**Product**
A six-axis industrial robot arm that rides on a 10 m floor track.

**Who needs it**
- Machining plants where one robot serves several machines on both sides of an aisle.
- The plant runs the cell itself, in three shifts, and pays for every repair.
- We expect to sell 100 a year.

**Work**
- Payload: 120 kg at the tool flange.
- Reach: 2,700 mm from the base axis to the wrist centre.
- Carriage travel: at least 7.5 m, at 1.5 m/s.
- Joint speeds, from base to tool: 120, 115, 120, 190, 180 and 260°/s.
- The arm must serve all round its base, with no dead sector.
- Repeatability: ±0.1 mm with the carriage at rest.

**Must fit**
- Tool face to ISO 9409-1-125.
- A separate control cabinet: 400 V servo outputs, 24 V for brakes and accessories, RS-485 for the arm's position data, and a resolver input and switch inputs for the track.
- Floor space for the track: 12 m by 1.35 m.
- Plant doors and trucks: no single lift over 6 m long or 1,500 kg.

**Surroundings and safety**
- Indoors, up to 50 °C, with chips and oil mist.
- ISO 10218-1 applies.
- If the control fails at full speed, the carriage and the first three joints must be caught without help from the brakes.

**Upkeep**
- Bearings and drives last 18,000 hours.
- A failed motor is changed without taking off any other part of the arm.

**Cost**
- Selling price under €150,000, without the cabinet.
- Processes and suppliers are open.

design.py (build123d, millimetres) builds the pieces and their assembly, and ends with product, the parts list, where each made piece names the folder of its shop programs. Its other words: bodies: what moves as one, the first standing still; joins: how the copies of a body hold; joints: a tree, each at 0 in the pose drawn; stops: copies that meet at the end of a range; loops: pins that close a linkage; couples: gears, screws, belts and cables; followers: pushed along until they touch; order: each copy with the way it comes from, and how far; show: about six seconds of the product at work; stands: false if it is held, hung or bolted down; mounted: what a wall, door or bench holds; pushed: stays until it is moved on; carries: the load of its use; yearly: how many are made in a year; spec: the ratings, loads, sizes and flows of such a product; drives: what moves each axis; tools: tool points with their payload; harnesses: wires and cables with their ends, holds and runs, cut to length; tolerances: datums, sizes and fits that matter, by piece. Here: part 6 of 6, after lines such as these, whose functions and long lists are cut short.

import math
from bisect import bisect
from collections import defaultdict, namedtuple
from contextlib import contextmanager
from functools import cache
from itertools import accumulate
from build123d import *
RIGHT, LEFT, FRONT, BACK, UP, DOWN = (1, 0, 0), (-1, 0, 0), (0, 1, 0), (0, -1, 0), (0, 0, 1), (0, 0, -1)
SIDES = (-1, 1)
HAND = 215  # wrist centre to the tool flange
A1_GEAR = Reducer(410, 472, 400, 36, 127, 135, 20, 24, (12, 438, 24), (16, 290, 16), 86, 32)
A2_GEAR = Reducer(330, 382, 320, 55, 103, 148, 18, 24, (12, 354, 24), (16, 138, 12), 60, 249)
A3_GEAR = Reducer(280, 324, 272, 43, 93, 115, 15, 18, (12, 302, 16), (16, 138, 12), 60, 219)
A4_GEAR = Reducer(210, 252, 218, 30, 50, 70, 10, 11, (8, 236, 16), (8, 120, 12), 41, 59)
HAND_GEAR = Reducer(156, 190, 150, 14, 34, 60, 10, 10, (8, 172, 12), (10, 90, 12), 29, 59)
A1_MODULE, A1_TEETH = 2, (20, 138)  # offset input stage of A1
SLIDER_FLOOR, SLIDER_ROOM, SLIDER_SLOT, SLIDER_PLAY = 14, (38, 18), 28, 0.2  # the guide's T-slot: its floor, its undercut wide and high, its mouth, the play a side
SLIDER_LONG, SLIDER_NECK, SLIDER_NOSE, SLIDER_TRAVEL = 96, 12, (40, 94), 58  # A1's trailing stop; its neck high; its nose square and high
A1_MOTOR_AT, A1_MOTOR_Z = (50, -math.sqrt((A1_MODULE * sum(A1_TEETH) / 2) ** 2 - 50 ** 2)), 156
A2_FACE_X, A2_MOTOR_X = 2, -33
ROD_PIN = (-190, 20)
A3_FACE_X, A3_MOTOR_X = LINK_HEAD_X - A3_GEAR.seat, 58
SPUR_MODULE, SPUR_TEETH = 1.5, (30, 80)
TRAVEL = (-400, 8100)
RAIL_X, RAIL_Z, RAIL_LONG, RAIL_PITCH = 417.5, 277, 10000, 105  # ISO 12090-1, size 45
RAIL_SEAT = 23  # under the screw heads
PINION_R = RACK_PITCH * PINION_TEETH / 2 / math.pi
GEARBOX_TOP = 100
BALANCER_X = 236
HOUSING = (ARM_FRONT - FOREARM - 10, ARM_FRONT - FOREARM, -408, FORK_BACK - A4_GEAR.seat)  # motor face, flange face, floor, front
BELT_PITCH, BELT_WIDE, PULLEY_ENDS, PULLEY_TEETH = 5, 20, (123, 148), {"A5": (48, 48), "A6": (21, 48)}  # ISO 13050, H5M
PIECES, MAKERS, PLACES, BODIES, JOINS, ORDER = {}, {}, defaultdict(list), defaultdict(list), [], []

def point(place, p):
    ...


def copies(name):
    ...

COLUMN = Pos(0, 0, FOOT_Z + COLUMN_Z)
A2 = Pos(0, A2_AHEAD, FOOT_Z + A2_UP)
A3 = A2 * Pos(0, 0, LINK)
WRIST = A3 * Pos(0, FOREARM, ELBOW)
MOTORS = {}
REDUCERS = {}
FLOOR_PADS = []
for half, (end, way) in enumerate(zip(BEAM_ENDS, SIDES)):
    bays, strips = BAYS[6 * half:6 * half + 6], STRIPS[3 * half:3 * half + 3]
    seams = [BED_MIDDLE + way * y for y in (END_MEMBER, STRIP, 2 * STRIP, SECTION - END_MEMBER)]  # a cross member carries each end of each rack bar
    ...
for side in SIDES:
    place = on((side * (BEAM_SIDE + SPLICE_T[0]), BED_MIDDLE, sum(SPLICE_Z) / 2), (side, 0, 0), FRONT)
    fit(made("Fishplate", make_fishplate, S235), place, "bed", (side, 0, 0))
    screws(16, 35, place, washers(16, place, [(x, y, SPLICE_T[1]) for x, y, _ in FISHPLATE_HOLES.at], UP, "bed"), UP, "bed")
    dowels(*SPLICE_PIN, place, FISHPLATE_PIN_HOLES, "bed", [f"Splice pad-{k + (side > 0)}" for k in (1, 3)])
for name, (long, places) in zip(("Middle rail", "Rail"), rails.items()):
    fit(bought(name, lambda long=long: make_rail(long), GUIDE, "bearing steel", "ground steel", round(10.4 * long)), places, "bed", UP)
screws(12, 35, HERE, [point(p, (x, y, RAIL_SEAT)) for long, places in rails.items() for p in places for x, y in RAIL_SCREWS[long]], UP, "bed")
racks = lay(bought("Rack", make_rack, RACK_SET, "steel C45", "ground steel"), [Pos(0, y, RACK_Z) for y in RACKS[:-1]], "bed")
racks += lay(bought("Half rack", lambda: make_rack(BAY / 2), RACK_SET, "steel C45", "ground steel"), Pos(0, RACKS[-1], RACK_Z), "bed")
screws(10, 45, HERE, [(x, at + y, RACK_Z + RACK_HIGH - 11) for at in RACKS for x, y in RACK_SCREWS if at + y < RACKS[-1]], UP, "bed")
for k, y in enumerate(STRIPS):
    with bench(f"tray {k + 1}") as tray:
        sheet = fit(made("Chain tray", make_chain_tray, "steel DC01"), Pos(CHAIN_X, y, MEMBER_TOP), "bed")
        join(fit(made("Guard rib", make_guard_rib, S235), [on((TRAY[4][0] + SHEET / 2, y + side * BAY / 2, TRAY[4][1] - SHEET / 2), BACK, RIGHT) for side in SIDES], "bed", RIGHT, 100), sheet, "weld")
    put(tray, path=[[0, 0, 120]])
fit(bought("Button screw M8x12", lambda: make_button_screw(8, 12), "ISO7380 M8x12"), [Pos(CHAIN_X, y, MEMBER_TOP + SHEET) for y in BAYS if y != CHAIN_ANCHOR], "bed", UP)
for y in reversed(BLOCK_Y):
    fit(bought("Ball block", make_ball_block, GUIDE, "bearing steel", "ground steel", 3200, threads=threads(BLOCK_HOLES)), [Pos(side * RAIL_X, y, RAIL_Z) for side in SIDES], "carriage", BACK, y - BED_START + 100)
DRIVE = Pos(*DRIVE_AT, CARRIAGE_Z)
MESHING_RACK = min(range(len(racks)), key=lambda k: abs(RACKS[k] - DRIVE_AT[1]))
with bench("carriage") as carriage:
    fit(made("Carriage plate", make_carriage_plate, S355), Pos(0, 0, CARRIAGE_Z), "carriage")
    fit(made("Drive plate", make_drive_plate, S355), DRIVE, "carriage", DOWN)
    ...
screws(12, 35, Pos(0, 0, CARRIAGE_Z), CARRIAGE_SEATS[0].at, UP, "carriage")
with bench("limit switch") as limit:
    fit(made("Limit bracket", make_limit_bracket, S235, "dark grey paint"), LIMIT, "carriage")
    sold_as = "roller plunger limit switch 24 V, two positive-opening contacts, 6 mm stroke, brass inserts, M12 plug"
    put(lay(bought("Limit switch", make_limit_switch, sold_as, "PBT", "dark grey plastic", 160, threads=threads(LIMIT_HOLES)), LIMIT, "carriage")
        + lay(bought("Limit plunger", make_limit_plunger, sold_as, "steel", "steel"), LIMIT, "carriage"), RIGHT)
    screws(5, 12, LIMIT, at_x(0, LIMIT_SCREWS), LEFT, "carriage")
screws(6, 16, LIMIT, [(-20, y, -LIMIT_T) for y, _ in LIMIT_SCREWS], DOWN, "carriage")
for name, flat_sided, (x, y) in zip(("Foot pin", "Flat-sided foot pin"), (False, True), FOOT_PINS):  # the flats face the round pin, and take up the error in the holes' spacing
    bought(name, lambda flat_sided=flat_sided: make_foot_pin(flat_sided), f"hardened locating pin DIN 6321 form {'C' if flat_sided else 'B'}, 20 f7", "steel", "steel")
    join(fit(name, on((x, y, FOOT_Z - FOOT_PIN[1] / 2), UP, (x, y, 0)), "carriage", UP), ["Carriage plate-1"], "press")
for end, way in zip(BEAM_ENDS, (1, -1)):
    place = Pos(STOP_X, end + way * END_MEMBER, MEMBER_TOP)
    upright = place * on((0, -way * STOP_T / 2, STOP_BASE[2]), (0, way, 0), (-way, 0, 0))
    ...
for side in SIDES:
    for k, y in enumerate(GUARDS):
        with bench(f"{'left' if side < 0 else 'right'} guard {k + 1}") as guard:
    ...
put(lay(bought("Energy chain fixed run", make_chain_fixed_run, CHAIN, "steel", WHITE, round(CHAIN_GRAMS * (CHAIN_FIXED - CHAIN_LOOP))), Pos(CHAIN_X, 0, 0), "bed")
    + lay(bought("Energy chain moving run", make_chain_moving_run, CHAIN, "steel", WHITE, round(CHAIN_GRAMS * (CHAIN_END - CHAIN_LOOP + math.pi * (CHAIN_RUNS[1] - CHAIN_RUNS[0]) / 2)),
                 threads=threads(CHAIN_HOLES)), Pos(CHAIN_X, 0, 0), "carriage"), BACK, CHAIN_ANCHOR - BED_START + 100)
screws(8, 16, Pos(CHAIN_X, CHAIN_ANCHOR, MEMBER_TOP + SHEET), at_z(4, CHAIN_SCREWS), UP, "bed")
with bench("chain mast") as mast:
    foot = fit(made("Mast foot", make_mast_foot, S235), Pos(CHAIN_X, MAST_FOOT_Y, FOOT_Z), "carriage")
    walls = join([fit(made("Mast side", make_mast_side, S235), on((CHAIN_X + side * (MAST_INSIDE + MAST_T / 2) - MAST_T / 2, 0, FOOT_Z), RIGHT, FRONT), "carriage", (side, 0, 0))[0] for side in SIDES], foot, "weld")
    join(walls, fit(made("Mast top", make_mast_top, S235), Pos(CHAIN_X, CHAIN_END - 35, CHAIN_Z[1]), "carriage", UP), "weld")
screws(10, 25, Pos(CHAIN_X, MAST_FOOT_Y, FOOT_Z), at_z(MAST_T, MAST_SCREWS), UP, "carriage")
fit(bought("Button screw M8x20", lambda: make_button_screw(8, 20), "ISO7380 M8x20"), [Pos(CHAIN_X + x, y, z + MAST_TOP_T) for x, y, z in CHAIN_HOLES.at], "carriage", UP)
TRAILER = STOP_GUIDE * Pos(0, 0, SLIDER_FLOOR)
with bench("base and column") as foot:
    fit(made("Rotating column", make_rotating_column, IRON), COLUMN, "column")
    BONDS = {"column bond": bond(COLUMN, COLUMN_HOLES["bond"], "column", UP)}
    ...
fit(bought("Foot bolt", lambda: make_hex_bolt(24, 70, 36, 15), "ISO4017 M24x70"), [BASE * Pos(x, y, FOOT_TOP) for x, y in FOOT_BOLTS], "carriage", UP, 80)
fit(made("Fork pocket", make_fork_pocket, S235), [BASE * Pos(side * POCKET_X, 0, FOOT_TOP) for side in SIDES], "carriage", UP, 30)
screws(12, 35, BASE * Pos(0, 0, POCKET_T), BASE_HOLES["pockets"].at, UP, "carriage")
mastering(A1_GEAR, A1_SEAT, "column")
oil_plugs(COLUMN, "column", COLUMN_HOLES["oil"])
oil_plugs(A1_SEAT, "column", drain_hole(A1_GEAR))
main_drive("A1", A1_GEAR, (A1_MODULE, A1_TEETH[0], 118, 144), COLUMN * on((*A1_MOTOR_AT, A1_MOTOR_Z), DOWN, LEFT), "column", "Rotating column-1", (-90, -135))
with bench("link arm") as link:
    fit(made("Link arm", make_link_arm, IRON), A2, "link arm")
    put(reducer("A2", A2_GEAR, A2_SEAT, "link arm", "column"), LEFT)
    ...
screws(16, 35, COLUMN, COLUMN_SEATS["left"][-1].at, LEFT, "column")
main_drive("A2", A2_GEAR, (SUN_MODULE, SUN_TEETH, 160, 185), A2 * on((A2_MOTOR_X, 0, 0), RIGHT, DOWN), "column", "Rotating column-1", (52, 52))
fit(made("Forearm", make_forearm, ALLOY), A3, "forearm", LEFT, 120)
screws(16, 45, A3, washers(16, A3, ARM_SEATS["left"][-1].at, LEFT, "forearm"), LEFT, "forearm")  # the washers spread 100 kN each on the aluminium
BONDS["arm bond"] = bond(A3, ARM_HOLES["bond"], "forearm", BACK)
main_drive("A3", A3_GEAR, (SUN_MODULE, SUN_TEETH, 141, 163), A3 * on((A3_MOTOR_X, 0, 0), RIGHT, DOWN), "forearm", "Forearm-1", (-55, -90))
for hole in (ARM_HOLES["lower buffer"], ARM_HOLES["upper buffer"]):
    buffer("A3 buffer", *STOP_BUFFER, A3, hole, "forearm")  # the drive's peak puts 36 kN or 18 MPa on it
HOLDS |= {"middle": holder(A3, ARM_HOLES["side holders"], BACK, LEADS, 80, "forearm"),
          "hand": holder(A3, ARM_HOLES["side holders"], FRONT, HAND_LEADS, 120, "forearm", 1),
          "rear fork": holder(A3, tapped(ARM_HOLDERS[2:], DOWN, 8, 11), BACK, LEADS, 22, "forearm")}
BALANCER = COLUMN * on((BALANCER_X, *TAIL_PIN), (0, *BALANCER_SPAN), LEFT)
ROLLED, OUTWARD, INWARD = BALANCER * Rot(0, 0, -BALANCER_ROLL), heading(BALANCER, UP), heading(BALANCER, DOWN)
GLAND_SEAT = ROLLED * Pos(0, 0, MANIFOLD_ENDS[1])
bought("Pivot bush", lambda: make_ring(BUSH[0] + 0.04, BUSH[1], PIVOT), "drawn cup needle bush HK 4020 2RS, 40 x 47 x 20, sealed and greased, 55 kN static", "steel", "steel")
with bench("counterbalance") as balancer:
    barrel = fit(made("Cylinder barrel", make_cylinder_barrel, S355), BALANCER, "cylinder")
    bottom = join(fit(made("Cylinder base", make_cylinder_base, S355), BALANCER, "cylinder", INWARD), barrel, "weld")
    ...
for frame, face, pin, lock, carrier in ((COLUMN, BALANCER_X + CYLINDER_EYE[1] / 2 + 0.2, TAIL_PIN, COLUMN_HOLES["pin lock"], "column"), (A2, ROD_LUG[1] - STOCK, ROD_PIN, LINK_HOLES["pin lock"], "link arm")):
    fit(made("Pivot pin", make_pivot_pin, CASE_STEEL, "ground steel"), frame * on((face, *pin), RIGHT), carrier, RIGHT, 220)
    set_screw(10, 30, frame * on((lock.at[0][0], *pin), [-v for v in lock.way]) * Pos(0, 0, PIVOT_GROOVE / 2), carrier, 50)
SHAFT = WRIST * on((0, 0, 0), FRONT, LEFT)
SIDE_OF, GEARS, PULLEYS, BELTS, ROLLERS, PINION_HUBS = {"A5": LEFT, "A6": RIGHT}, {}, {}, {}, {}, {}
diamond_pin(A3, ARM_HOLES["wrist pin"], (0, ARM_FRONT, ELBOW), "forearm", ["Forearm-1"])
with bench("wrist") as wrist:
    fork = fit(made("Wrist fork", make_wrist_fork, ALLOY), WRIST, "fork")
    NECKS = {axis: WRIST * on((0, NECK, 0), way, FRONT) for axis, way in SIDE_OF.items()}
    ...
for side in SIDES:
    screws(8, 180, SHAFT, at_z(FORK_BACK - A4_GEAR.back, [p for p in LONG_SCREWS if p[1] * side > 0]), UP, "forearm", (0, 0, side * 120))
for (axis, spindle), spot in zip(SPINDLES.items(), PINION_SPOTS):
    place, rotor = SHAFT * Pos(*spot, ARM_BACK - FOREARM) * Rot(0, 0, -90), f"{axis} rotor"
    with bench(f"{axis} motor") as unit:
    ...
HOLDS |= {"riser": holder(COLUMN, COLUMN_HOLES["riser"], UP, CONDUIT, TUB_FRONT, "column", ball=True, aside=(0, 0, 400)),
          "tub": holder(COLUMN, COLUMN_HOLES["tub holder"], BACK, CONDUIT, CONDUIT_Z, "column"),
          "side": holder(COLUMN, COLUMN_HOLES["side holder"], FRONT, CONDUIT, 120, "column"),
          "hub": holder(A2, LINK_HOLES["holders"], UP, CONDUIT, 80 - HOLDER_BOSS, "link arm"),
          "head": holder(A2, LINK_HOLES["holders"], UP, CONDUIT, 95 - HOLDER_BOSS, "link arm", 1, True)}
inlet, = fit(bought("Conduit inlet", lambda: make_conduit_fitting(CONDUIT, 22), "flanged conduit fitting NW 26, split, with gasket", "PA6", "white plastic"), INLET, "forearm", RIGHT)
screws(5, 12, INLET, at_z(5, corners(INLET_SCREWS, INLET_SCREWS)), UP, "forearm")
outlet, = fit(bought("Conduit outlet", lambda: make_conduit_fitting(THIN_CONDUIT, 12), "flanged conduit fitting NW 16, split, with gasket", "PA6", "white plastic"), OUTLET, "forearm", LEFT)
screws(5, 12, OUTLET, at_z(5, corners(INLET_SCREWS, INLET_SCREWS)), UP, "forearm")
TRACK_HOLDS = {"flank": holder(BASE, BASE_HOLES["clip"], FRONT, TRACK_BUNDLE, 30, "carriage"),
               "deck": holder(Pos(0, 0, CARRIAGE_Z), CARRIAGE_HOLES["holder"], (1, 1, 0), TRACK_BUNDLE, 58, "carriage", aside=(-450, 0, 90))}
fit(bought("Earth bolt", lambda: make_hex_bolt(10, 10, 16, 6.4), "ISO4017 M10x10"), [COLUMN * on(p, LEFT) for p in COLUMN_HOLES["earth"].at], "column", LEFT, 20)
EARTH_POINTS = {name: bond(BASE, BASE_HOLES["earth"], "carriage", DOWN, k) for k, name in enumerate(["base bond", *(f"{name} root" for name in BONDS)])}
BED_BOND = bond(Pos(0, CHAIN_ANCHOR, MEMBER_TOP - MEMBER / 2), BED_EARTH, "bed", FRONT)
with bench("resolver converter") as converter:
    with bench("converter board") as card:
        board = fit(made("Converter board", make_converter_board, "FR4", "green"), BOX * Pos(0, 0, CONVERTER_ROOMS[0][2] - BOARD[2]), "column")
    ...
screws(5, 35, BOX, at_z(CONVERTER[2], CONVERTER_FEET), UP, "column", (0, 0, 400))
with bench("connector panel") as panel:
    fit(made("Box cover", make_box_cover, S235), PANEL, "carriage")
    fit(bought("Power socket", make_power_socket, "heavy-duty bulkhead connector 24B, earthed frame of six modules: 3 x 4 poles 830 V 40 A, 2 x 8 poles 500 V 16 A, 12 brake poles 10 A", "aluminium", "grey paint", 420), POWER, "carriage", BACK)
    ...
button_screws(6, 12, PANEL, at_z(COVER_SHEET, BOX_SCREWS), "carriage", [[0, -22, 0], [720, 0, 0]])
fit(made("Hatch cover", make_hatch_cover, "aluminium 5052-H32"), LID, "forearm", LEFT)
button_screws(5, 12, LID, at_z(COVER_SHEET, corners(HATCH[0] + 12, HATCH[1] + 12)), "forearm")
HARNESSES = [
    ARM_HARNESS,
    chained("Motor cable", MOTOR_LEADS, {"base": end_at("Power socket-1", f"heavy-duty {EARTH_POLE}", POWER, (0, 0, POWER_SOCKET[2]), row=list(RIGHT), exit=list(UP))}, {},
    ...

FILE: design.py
if __name__ == "__main__":
    assembly = Compound(children=[
        *copies("Beam"),  # Beam
        *copies("Cross member"),  # Cross member
        *copies("Anchor member"),  # Anchor member
        *copies("End member"),  # End member
        *copies("Beam cap"),  # Beam cap
        *copies("Rail pad"),  # Rail pad
        *copies("Rack bar"),  # Rack bar
        *copies("Sole plate"),  # Sole plate
        *copies("Gusset"),  # Gusset
        *copies("Splice pad"),  # Splice pad
        *copies("Limit cam"),  # Limit cam
        *copies("Lock nut M36"),  # Lock nut M36
        *copies("Levelling bolt"),  # Levelling bolt
        *copies("Floor pad"),  # Floor pad
        *copies("Screw M20x160"),  # Screw M20x160
        *copies("Fishplate"),  # Fishplate
        *copies("Washer M16"),  # Washer M16
        *copies("Screw M16x35"),  # Screw M16x35
        *copies("Dowel 12x32"),  # Dowel 12x32
        *copies("Middle rail"),  # Middle rail
        *copies("Rail"),  # Rail
        *copies("Screw M12x35"),  # Screw M12x35
        *copies("Rack"),  # Rack
        *copies("Half rack"),  # Half rack
        *copies("Screw M10x45"),  # Screw M10x45
        *copies("Chain tray"),  # Chain tray
        *copies("Guard rib"),  # Guard rib
        *copies("Button screw M8x12"),  # Button screw M8x12
        *copies("Ball block"),  # Ball block
        *copies("Carriage plate"),  # Carriage plate
        *copies("Drive plate"),  # Drive plate
        *copies("Washer M10"),  # Washer M10
        *copies("Drive bolt"),  # Drive bolt
        *copies("Track gearbox housing"),  # Track gearbox housing
        *copies("Track gearbox output"),  # Track gearbox output
        *copies("Track gearbox sun"),  # Track gearbox sun
        *copies("Screw M8x40"),  # Screw M8x40
        *copies("Pinion nozzle"),  # Pinion nozzle
        *copies("Track pinion"),  # Track pinion
        *copies("End washer 16"),  # End washer 16
        *copies("End bolt"),  # End bolt
        *copies("Main motor housing"),  # Main motor housing
        *copies("Main motor winding"),  # Main motor winding
        *copies("Main motor rotor"),  # Main motor rotor
        *copies("Main motor brake"),  # Main motor brake
        *copies("Main motor resolver"),  # Main motor resolver
        *copies("Main motor socket"),  # Main motor socket
        *copies("Lubricator"),  # Lubricator
        *copies("Screw M8x25"),  # Screw M8x25
        *copies("Tie mount"),  # Tie mount
        *copies("Limit bracket"),  # Limit bracket
        *copies("Limit switch"),  # Limit switch
        *copies("Limit plunger"),  # Limit plunger
        *copies("Screw M5x12"),  # Screw M5x12
        *copies("Screw M6x16"),  # Screw M6x16
        *copies("Foot pin"),  # Foot pin
        *copies("Flat-sided foot pin"),  # Flat-sided foot pin
        *copies("Stop base"),  # Stop base
        *copies("Stop upright"),  # Stop upright
        *copies("Screw M10x25"),  # Screw M10x25
        *copies("End buffer"),  # End buffer
        *copies("End buffer ram"),  # End buffer ram
        *copies("Guard"),  # Guard
        *copies("Button screw M6x12"),  # Button screw M6x12
        *copies("Guard strap"),  # Guard strap
        *copies("Screw M5x8"),  # Screw M5x8
        *copies("Energy chain fixed run"),  # Energy chain fixed run
        *copies("Energy chain moving run"),  # Energy chain moving run
        *copies("Screw M8x16"),  # Screw M8x16
        *copies("Mast foot"),  # Mast foot
        *copies("Mast side"),  # Mast side
        *copies("Mast top"),  # Mast top
        *copies("Button screw M8x20"),  # Button screw M8x20
        *copies("Rotating column"),  # Rotating column
        *copies("Screw M6x10"),  # Screw M6x10
        *copies("A1 reducer case"),  # A1 reducer case
        *copies("A1 reducer carrier"),  # A1 reducer carrier
        *copies("A1 reducer main bearing"),  # A1 reducer main bearing
        *copies("A1 reducer lip seal"),  # A1 reducer lip seal
        *copies("A1 reducer O-ring"),  # A1 reducer O-ring
        *copies("A1 reducer disc"),  # A1 reducer disc
        *copies("A1 reducer crank"),  # A1 reducer crank
        *copies("A1 reducer face O-ring"),  # A1 reducer face O-ring
        *copies("A1 reducer gear bearing"),  # A1 reducer gear bearing
        *copies("A1 reducer centre gear"),  # A1 reducer centre gear
        *copies("Screw M12x60"),  # Screw M12x60
        *copies("Stop dog"),  # Stop dog
        *copies("Screw M12x120"),  # Screw M12x120
        *copies("Conduit bracket"),  # Conduit bracket
        *copies("Holder 35 on 58"),  # Holder 35 on 58
        *copies("Thin nut M8"),  # Thin nut M8
        *copies("Screw M8x20"),  # Screw M8x20
        *copies("Base frame"),  # Base frame
        *copies("Stop guide"),  # Stop guide
        *copies("Trailing stop"),  # Trailing stop
        *copies("Crush tube"),  # Crush tube
        *copies("A1 buffer"),  # A1 buffer
        *copies("Holder 35 on 50"),  # Holder 35 on 50
        *copies("Blanking plug"),  # Blanking plug
        *copies("Screw M16x55"),  # Screw M16x55
        *copies("Cable tube"),  # Cable tube
        *copies("Shaft seal 80"),  # Shaft seal 80
        *copies("Cable liner"),  # Cable liner
        *copies("Foot bolt"),  # Foot bolt
        *copies("Fork pocket"),  # Fork pocket
        *copies("Mastering cartridge"),  # Mastering cartridge
        *copies("Oil plug"),  # Oil plug
        *copies("Shaft seal 50"),  # Shaft seal 50
        *copies("A1 reducer input gear"),  # A1 reducer input gear
        *copies("Set screw M6x8"),  # Set screw M6x8
        *copies("Link arm"),  # Link arm
        *copies("A2 reducer case"),  # A2 reducer case
        *copies("A2 reducer carrier"),  # A2 reducer carrier
        *copies("A2 reducer main bearing"),  # A2 reducer main bearing
        *copies("A2 reducer lip seal"),  # A2 reducer lip seal
        *copies("A2 reducer O-ring"),  # A2 reducer O-ring
        *copies("A2 reducer disc"),  # A2 reducer disc
        *copies("A2 reducer crank"),  # A2 reducer crank
        *copies("A2 reducer face O-ring"),  # A2 reducer face O-ring
        *copies("A2 reducer end cover"),  # A2 reducer end cover
        *copies("Screw M12x70"),  # Screw M12x70
        *copies("A3 reducer case"),  # A3 reducer case
        *copies("A3 reducer carrier"),  # A3 reducer carrier
        *copies("A3 reducer main bearing"),  # A3 reducer main bearing
        *copies("A3 reducer lip seal"),  # A3 reducer lip seal
        *copies("A3 reducer O-ring"),  # A3 reducer O-ring
        *copies("A3 reducer disc"),  # A3 reducer disc
        *copies("A3 reducer crank"),  # A3 reducer crank
        *copies("A3 reducer face O-ring"),  # A3 reducer face O-ring
        *copies("A3 reducer end cover"),  # A3 reducer end cover
        *copies("Stop tab"),  # Stop tab
        *copies("Screw M12x90"),  # Screw M12x90
        *copies("A2 buffer"),  # A2 buffer
        *copies("A2 front buffer"),  # A2 front buffer
        *copies("Oil vessel"),  # Oil vessel
        *copies("A2 reducer input gear"),  # A2 reducer input gear
        *copies("Forearm"),  # Forearm
        *copies("Screw M16x45"),  # Screw M16x45
        *copies("A3 reducer input gear"),  # A3 reducer input gear
        *copies("A3 buffer"),  # A3 buffer
        *copies("Holder 12 on 80"),  # Holder 12 on 80
        *copies("Holder 9 on 120"),  # Holder 9 on 120
        *copies("Holder 12 on 22"),  # Holder 12 on 22
        *copies("Pivot bush"),  # Pivot bush
        *copies("Cylinder barrel"),  # Cylinder barrel
        *copies("Cylinder base"),  # Cylinder base
        *copies("Cylinder eye"),  # Cylinder eye
        *copies("Manifold"),  # Manifold
        *copies("Breather"),  # Breather
        *copies("Piston rod"),  # Piston rod
        *copies("Piston"),  # Piston
        *copies("Piston seal"),  # Piston seal
        *copies("Rod gland"),  # Rod gland
        *copies("Rod guide ring"),  # Rod guide ring
        *copies("Rod seal"),  # Rod seal
        *copies("Rod wiper"),  # Rod wiper
        *copies("Gland O-ring"),  # Gland O-ring
        *copies("Screw M10x35"),  # Screw M10x35
        *copies("Rod eye"),  # Rod eye
        *copies("Accumulator"),  # Accumulator
        *copies("Filling valve"),  # Filling valve
        *copies("Rupture disc"),  # Rupture disc
        *copies("Pressure gauge"),  # Pressure gauge
        *copies("Pivot pin"),  # Pivot pin
        *copies("Set screw M10x30"),  # Set screw M10x30
        *copies("Diamond pin"),  # Diamond pin
        *copies("Wrist fork"),  # Wrist fork
        *copies("Bearing 6001 outer ring"),  # Bearing 6001 outer ring
        *copies("Bearing 6001 inner ring"),  # Bearing 6001 inner ring
        *copies("Pulley shaft"),  # Pulley shaft
        *copies("Bearing 6302 outer ring"),  # Bearing 6302 outer ring
        *copies("Bearing 6302 inner ring"),  # Bearing 6302 inner ring
        *copies("A5 cartridge"),  # A5 cartridge
        *copies("Wrist seal 26x37"),  # Wrist seal 26x37
        *copies("Bearing 6204 outer ring"),  # Bearing 6204 outer ring
        *copies("Bearing 6204 inner ring"),  # Bearing 6204 inner ring
        *copies("Cartridge shim"),  # Cartridge shim
        *copies("Key 5x5x25"),  # Key 5x5x25
        *copies("Key 6x6x18"),  # Key 6x6x18
        *copies("Screw M4x12"),  # Screw M4x12
        *copies("Driven mitre gear 30"),  # Driven mitre gear 30
        *copies("End washer 6"),  # End washer 6
        *copies("Button screw M6x10"),  # Button screw M6x10
        *copies("Bevel shaft"),  # Bevel shaft
        *copies("Bearing 6002 outer ring"),  # Bearing 6002 outer ring
        *copies("Bearing 6002 inner ring"),  # Bearing 6002 inner ring
        *copies("Bearing cartridge"),  # Bearing cartridge
        *copies("Wrist seal 15x30"),  # Wrist seal 15x30
        *copies("Key 4x4x16"),  # Key 4x4x16
        *copies("Driven mitre gear 22"),  # Driven mitre gear 22
        *copies("Swing head"),  # Swing head
        *copies("Bearing 6010 outer ring"),  # Bearing 6010 outer ring
        *copies("Bearing 6010 inner ring"),  # Bearing 6010 inner ring
        *copies("Wrist seal 50x80"),  # Wrist seal 50x80
        *copies("Hand reducer case"),  # Hand reducer case
        *copies("Hand reducer carrier"),  # Hand reducer carrier
        *copies("Hand reducer main bearing"),  # Hand reducer main bearing
        *copies("Hand reducer lip seal"),  # Hand reducer lip seal
        *copies("Hand reducer O-ring"),  # Hand reducer O-ring
        *copies("Hand reducer disc"),  # Hand reducer disc
        *copies("Hand reducer end cover"),  # Hand reducer end cover
        *copies("Hand reducer input shaft"),  # Hand reducer input shaft
        *copies("Screw M8x35"),  # Screw M8x35
        *copies("Short mastering cartridge"),  # Short mastering cartridge
        *copies("Tool flange"),  # Tool flange
        *copies("A5 buffer"),  # A5 buffer
        *copies("Pilot flange"),  # Pilot flange
        *copies("A5 input shaft"),  # A5 input shaft
        *copies("Driving mitre gear 22"),  # Driving mitre gear 22
        *copies("Screw M10x30"),  # Screw M10x30
        *copies("Recessed pulley 48"),  # Recessed pulley 48
        *copies("Pulley 48"),  # Pulley 48
        *copies("A5 belt"),  # A5 belt
        *copies("Circlip 20"),  # Circlip 20
        *copies("Tension roller"),  # Tension roller
        *copies("Roller eccentric"),  # Roller eccentric
        *copies("Screw M6x30"),  # Screw M6x30
        *copies("Fork seal"),  # Fork seal
        *copies("Fork cover"),  # Fork cover
        *copies("Button screw M5x12"),  # Button screw M5x12
        *copies("Plain pulley 48"),  # Plain pulley 48
        *copies("Pulley 21"),  # Pulley 21
        *copies("A6 belt"),  # A6 belt
        *copies("A6 inner shaft"),  # A6 inner shaft
        *copies("A5 tube shaft"),  # A5 tube shaft
        *copies("Bearing 6005 outer ring"),  # Bearing 6005 outer ring
        *copies("Bearing 6005 inner ring"),  # Bearing 6005 inner ring
        *copies("Key 5x5x16"),  # Key 5x5x16
        *copies("Driving mitre gear 30"),  # Driving mitre gear 30
        *copies("Neck ring"),  # Neck ring
        *copies("Key 6x6x16"),  # Key 6x6x16
        *copies("Thrust bearing cage"),  # Thrust bearing cage
        *copies("Thrust bearing washer"),  # Thrust bearing washer
        *copies("A4 reducer case"),  # A4 reducer case
        *copies("A4 reducer carrier"),  # A4 reducer carrier
        *copies("A4 reducer main bearing"),  # A4 reducer main bearing
        *copies("A4 reducer lip seal"),  # A4 reducer lip seal
        *copies("A4 reducer O-ring"),  # A4 reducer O-ring
        *copies("A4 reducer disc"),  # A4 reducer disc
        *copies("A4 reducer input shaft"),  # A4 reducer input shaft
        *copies("Screw M8x80"),  # Screw M8x80
        *copies("A4 wheel"),  # A4 wheel
        *copies("A5 wheel"),  # A5 wheel
        *copies("Wrist housing"),  # Wrist housing
        *copies("Wrist seal 24x35"),  # Wrist seal 24x35
        *copies("Bearing 6004 outer ring"),  # Bearing 6004 outer ring
        *copies("Bearing 6004 inner ring"),  # Bearing 6004 inner ring
        *copies("A4 pinion shaft"),  # A4 pinion shaft
        *copies("Wrist seal 20x38"),  # Wrist seal 20x38
        *copies("Key 6x6x20"),  # Key 6x6x20
        *copies("Jaw hub"),  # Jaw hub
        *copies("Set screw M5x10"),  # Set screw M5x10
        *copies("A5 pinion shaft"),  # A5 pinion shaft
        *copies("Hand motor housing"),  # Hand motor housing
        *copies("Hand motor winding"),  # Hand motor winding
        *copies("Hand motor rotor"),  # Hand motor rotor
        *copies("Hand motor brake"),  # Hand motor brake
        *copies("Hand motor resolver"),  # Hand motor resolver
        *copies("Hand motor socket"),  # Hand motor socket
        *copies("Coupling"),  # Coupling
        *copies("Set screw M5x6"),  # Set screw M5x6
        *copies("Screw M6x20"),  # Screw M6x20
        *copies("Screw M8x180"),  # Screw M8x180
        *copies("Rear motor housing"),  # Rear motor housing
        *copies("Rear motor winding"),  # Rear motor winding
        *copies("Rear motor rotor"),  # Rear motor rotor
        *copies("Rear motor brake"),  # Rear motor brake
        *copies("Rear motor resolver"),  # Rear motor resolver
        *copies("Rear motor socket"),  # Rear motor socket
        *copies("Connecting shaft"),  # Connecting shaft
        *copies("Shaft stub"),  # Shaft stub
        *copies("Coupling spider"),  # Coupling spider
        *copies("Ball holder 35 on 115"),  # Ball holder 35 on 115
        *copies("Holder 35 on 120"),  # Holder 35 on 120
        *copies("Holder 35 on 68"),  # Holder 35 on 68
        *copies("Ball holder 35 on 83"),  # Ball holder 35 on 83
        *copies("Conduit inlet"),  # Conduit inlet
        *copies("Conduit outlet"),  # Conduit outlet
        *copies("Holder 21 on 30"),  # Holder 21 on 30
        *copies("Holder 21 on 58"),  # Holder 21 on 58
        *copies("Earth bolt"),  # Earth bolt
        *copies("Converter board"),  # Converter board
        *copies("M12 socket"),  # M12 socket
        *copies("Converter box"),  # Converter box
        *copies("Screw M3x8"),  # Screw M3x8
        *copies("Socket nut"),  # Socket nut
        *copies("Converter seal"),  # Converter seal
        *copies("Screw M5x35"),  # Screw M5x35
        *copies("Box cover"),  # Box cover
        *copies("Power socket"),  # Power socket
        *copies("Screw M4x8"),  # Screw M4x8
        *copies("Hatch cover"),  # Hatch cover
    ])

def hinge(name, on_body, moves, place, axis, span=None):
    return {"name": name, "type": "hinge", "on": on_body, "moves": moves, "at": point(place, (0, 0, 0)), "axis": list(axis), **({"range": list(span)} if span else {})}


def spindle(name, on_body, place, axis):
    return hinge(name, on_body, name, place, axis)


def geared(follows, drive, ratio, follower, driver, **more):
    return {"follows": follows, "drive": drive, "ratio": ratio, "between": [follower, driver], **more}


def belted(axis, follows, drive):
    return {"follows": follows, "drive": drive, "ratio": PULLEY_TEETH[axis][1] / PULLEY_TEETH[axis][0], "between": [PULLEYS[follows], PULLEYS[drive]], "belt": BELTS[axis]}


def rolled(axis, drive):
    return {"follows": f"{axis} roller", "drive": drive, "between": [ROLLERS[axis][0], PULLEYS[drive]], "belt": BELTS[axis], "crossed": True}  # it runs on the belt's back


def mitred(follows, drive, ratio):
    return geared(follows, drive, ratio, GEARS[follows], GEARS[drive])


def drive(axis, rated, peak, speed, **more):
    return {"joint": axis, "by": [MOTORS[axis]["housing"], MOTORS[axis]["rotor"]], "rated": rated, "peak": peak, "speed": speed, "brake": True, **more}


def pose(seconds, *values):
    return {"move": dict(zip(("track", "A1", "A2", "A3", "A4", "A5", "A6"), values)), "seconds": seconds}


SPUR_RATIO = -SPUR_TEETH[1] / SPUR_TEETH[0]
product = {
    "name": "Six-axis 120 kg industrial robot on a 10 m floor track",
    "yearly": 100,
    "pieces": PIECES,
    "bodies": dict(BODIES),
    "joins": JOINS,
    "joints": [
        {"name": "track", "type": "slide", "on": "bed", "moves": "carriage", "at": [RAIL_X, 0, RAIL_Z + RAIL_SEAT], "axis": list(FRONT), "range": list(TRAVEL)},
        hinge("A1", "carriage", "column", COLUMN, UP, (-185, 185)),
        hinge("A2", "column", "link arm", A2, LEFT, (-50, 85)),  # the controller counts -140 to -5
        hinge("A3", "link arm", "forearm", A3, LEFT, (-210, 78)),  # the controller counts -120 to 168
        hinge("A4", "forearm", "fork", A4_SEAT, FRONT, (-350, 350)),
        hinge("A5", "fork", "swing head", WRIST, LEFT, (-125, 125)),
        hinge("A6", "swing head", "flange", A6_SEAT, FRONT, (-350, 350)),
        hinge("cylinder", "column", "cylinder", BALANCER, RIGHT, (-16, 11)),
        {"name": "trailing stop", "type": "slide", "on": "carriage", "moves": "trailing stop", "at": point(TRAILER, (0, 0, SLIDER_ROOM[1] / 2)), "axis": list(RIGHT), "range": [-SLIDER_TRAVEL, SLIDER_TRAVEL]},
        {"name": "piston rod", "type": "slide", "on": "cylinder", "moves": "piston rod", "at": point(GLAND_SEAT, (0, 0, 0)), "axis": OUTWARD, "range": [-6, 232]},
        spindle("track pinion", "carriage", DRIVE, UP),
        spindle("track rotor", "carriage", DRIVE * Pos(0, 0, GEARBOX_TOP), UP),
        spindle("A1 input", "column", COLUMN, UP),
        spindle("A1 rotor", "column", COLUMN * Pos(*A1_MOTOR_AT, A1_MOTOR_Z), UP),
        spindle("A2 rotor", "column", A2 * Pos(A2_MOTOR_X, 0, 0), LEFT),
        spindle("A3 rotor", "forearm", A3 * Pos(A3_MOTOR_X, 0, 0), LEFT),
        spindle("A4 input", "forearm", A4_SEAT, FRONT),
        spindle("A4 rotor", "forearm", SPINDLES["A4"] * Pos(0, 0, HOUSING[2]), FRONT),
        spindle("A5 input", "fork", A5_SEAT, LEFT),
        spindle("A5 cross shaft", "fork", NECKS["A5"], LEFT),
        spindle("A5 tube", "forearm", A4_SEAT, FRONT),
        spindle("A5 rotor", "forearm", SPINDLES["A5"] * Pos(0, 0, HOUSING[2]), FRONT),
        spindle("A6 input", "swing head", A6_SEAT, FRONT),
        spindle("A6 pulley shaft", "fork", WRIST, RIGHT),
        spindle("A6 cross shaft", "fork", NECKS["A6"], RIGHT),
        spindle("A6 rotor", "forearm", SHAFT * Pos(0, 0, HOUSING[0]), FRONT),
        *[spindle(f"{axis} roller", "fork", place, SIDE_OF[axis]) for axis, (_, place) in ROLLERS.items()],
    ],
    "loops": [{"between": ["piston rod", "link arm"], "at": point(A2, (BALANCER_X, *ROD_PIN)), "axis": list(RIGHT)}],
    "followers": [{"joint": "trailing stop", "between": ["Trailing stop-1", "Stop dog-1"], "pushed": True}],
    "stops": [{"joint": "trailing stop", "at": side * SLIDER_TRAVEL, "between": ["Trailing stop-1", f"A1 buffer-{k + 1}"]} for k, side in enumerate(SIDES)],
    # Each wrist train is given with the axes before it at rest. Turning A4 also winds A5 and A6 on, and A5 winds A6 on, which the controller makes up for
    "couples": [
        geared("track pinion", "track", math.degrees(1 / PINION_R), "Track pinion-1", racks[MESHING_RACK], unit=True),
        geared("track rotor", "track pinion", 10, "Track gearbox sun-1", "Track gearbox output-1", unit=True),
        geared("A1 input", "A1", -A1_GEAR.ratio, REDUCERS["A1"]["input"], REDUCERS["A1"]["carrier"], unit=True),
        geared("A1 rotor", "A1 input", -A1_TEETH[1] / A1_TEETH[0], "A1 reducer input gear-1", REDUCERS["A1"]["input"]),
        geared("A2 rotor", "A2", 1 - A2_GEAR.ratio, "A2 reducer input gear-1", REDUCERS["A2"]["cover"], unit=True),
        geared("A3 rotor", "A3", A3_GEAR.ratio - 1, "A3 reducer input gear-1", REDUCERS["A3"]["crank"], unit=True),
        geared("A4 input", "A4", -A4_GEAR.ratio, REDUCERS["A4"]["input"], REDUCERS["A4"]["carrier"], unit=True),
        geared("A4 rotor", "A4 input", SPUR_RATIO, "A4 pinion shaft-1", "A4 wheel-1"),
        geared("A5 input", "A5", HAND_GEAR.ratio + 1, REDUCERS["A5"]["input"], REDUCERS["A5"]["cover"], unit=True),
        belted("A5", "A5 cross shaft", "A5 input"),
        rolled("A5", "A5 input"),
        mitred("A5 tube", "A5 cross shaft", 1),
        geared("A5 rotor", "A5 tube", SPUR_RATIO, "A5 pinion shaft-1", "A5 wheel-1"),
        geared("A6 input", "A6", -HAND_GEAR.ratio, REDUCERS["A6"]["input"], REDUCERS["A6"]["carrier"], unit=True),
        mitred("A6 pulley shaft", "A6 input", -1),
        belted("A6", "A6 cross shaft", "A6 pulley shaft"),
        rolled("A6", "A6 pulley shaft"),
        mitred("A6 rotor", "A6 cross shaft", 1),
    ],
    # A2's rating is that of motor and reducer alone; the counterbalance carries the rest. A6's motor turns with A4 as well as with A5
    "drives": [drive("track", 3000, 6000, 1500), drive("A1", 3800, 8000, 120), drive("A2", 4300, 10000, 115), drive("A3", 3400, 7000, 120),
               drive("A4", 1000, 2200, 190), drive("A5", 900, 2000, 180, **{"with": "A4"}), drive("A6", 430, 1100, 260, **{"with": "A5"})],

    "tools": [{"on": "Tool flange-1", "at": point(WRIST, (0, HAND, 0)), "payload_kg": 120}],
    # Supply, all from the controller's cabinet, which is left out; its stop button and safety board cut the drives and drop the brakes.
    #   400 V three-phase, one servo amplifier an axis: track and A1 to A3 18 A, A4 and A5 8 A, A6 5 A, with peaks of 2.5 times that.
    #   At the axes' top speeds, which last a second or so, the main motors generate 352 V at most, the rear motors 301 V and the hand motor 318 V.
    #   24 V, one brake output an axis, 1.2 A each. Phases, earth and brake reach A1 to A6 by "Motor cable" and "Arm", the track by "Track".
    #   24 V, 0.3 A and RS-485 for the resolver converter, by "Data cable" and "Arm". It reads the resolvers and winding sensors of A1 to A6.
    #   24 V, 0.6 A for limit switch and lubricator; these and the track's resolver go to inputs in the cabinet by "Track".
    "harnesses": HARNESSES,
    "tolerances": {"together": [["Fishplate", "Splice pad"]]},  # the splice's dowel holes
    "order": ORDER,
    "show": [pose(1.6, 0, 70, 40, 5, 0, 45, 60), pose(0.8, 200, 60, 5, -5, 0, 90, 60), pose(2, 1500, -70, 25, -20, 90, 50, -120), pose(1.8, 0, 0, 0, 0, 0, 0, 0)],
    "stands": False,
    "mounted": FLOOR_PADS,
    "carries": [{"on": ["Tool flange-1"], "newtons": 1177}],
    "spec": {"grams": 3820000,
             "volts": 400, "mates": [["Tool flange-1", "PCD 125"]], "loads": [{"in": "Cylinder barrel-1", "bar": 207}]},
}
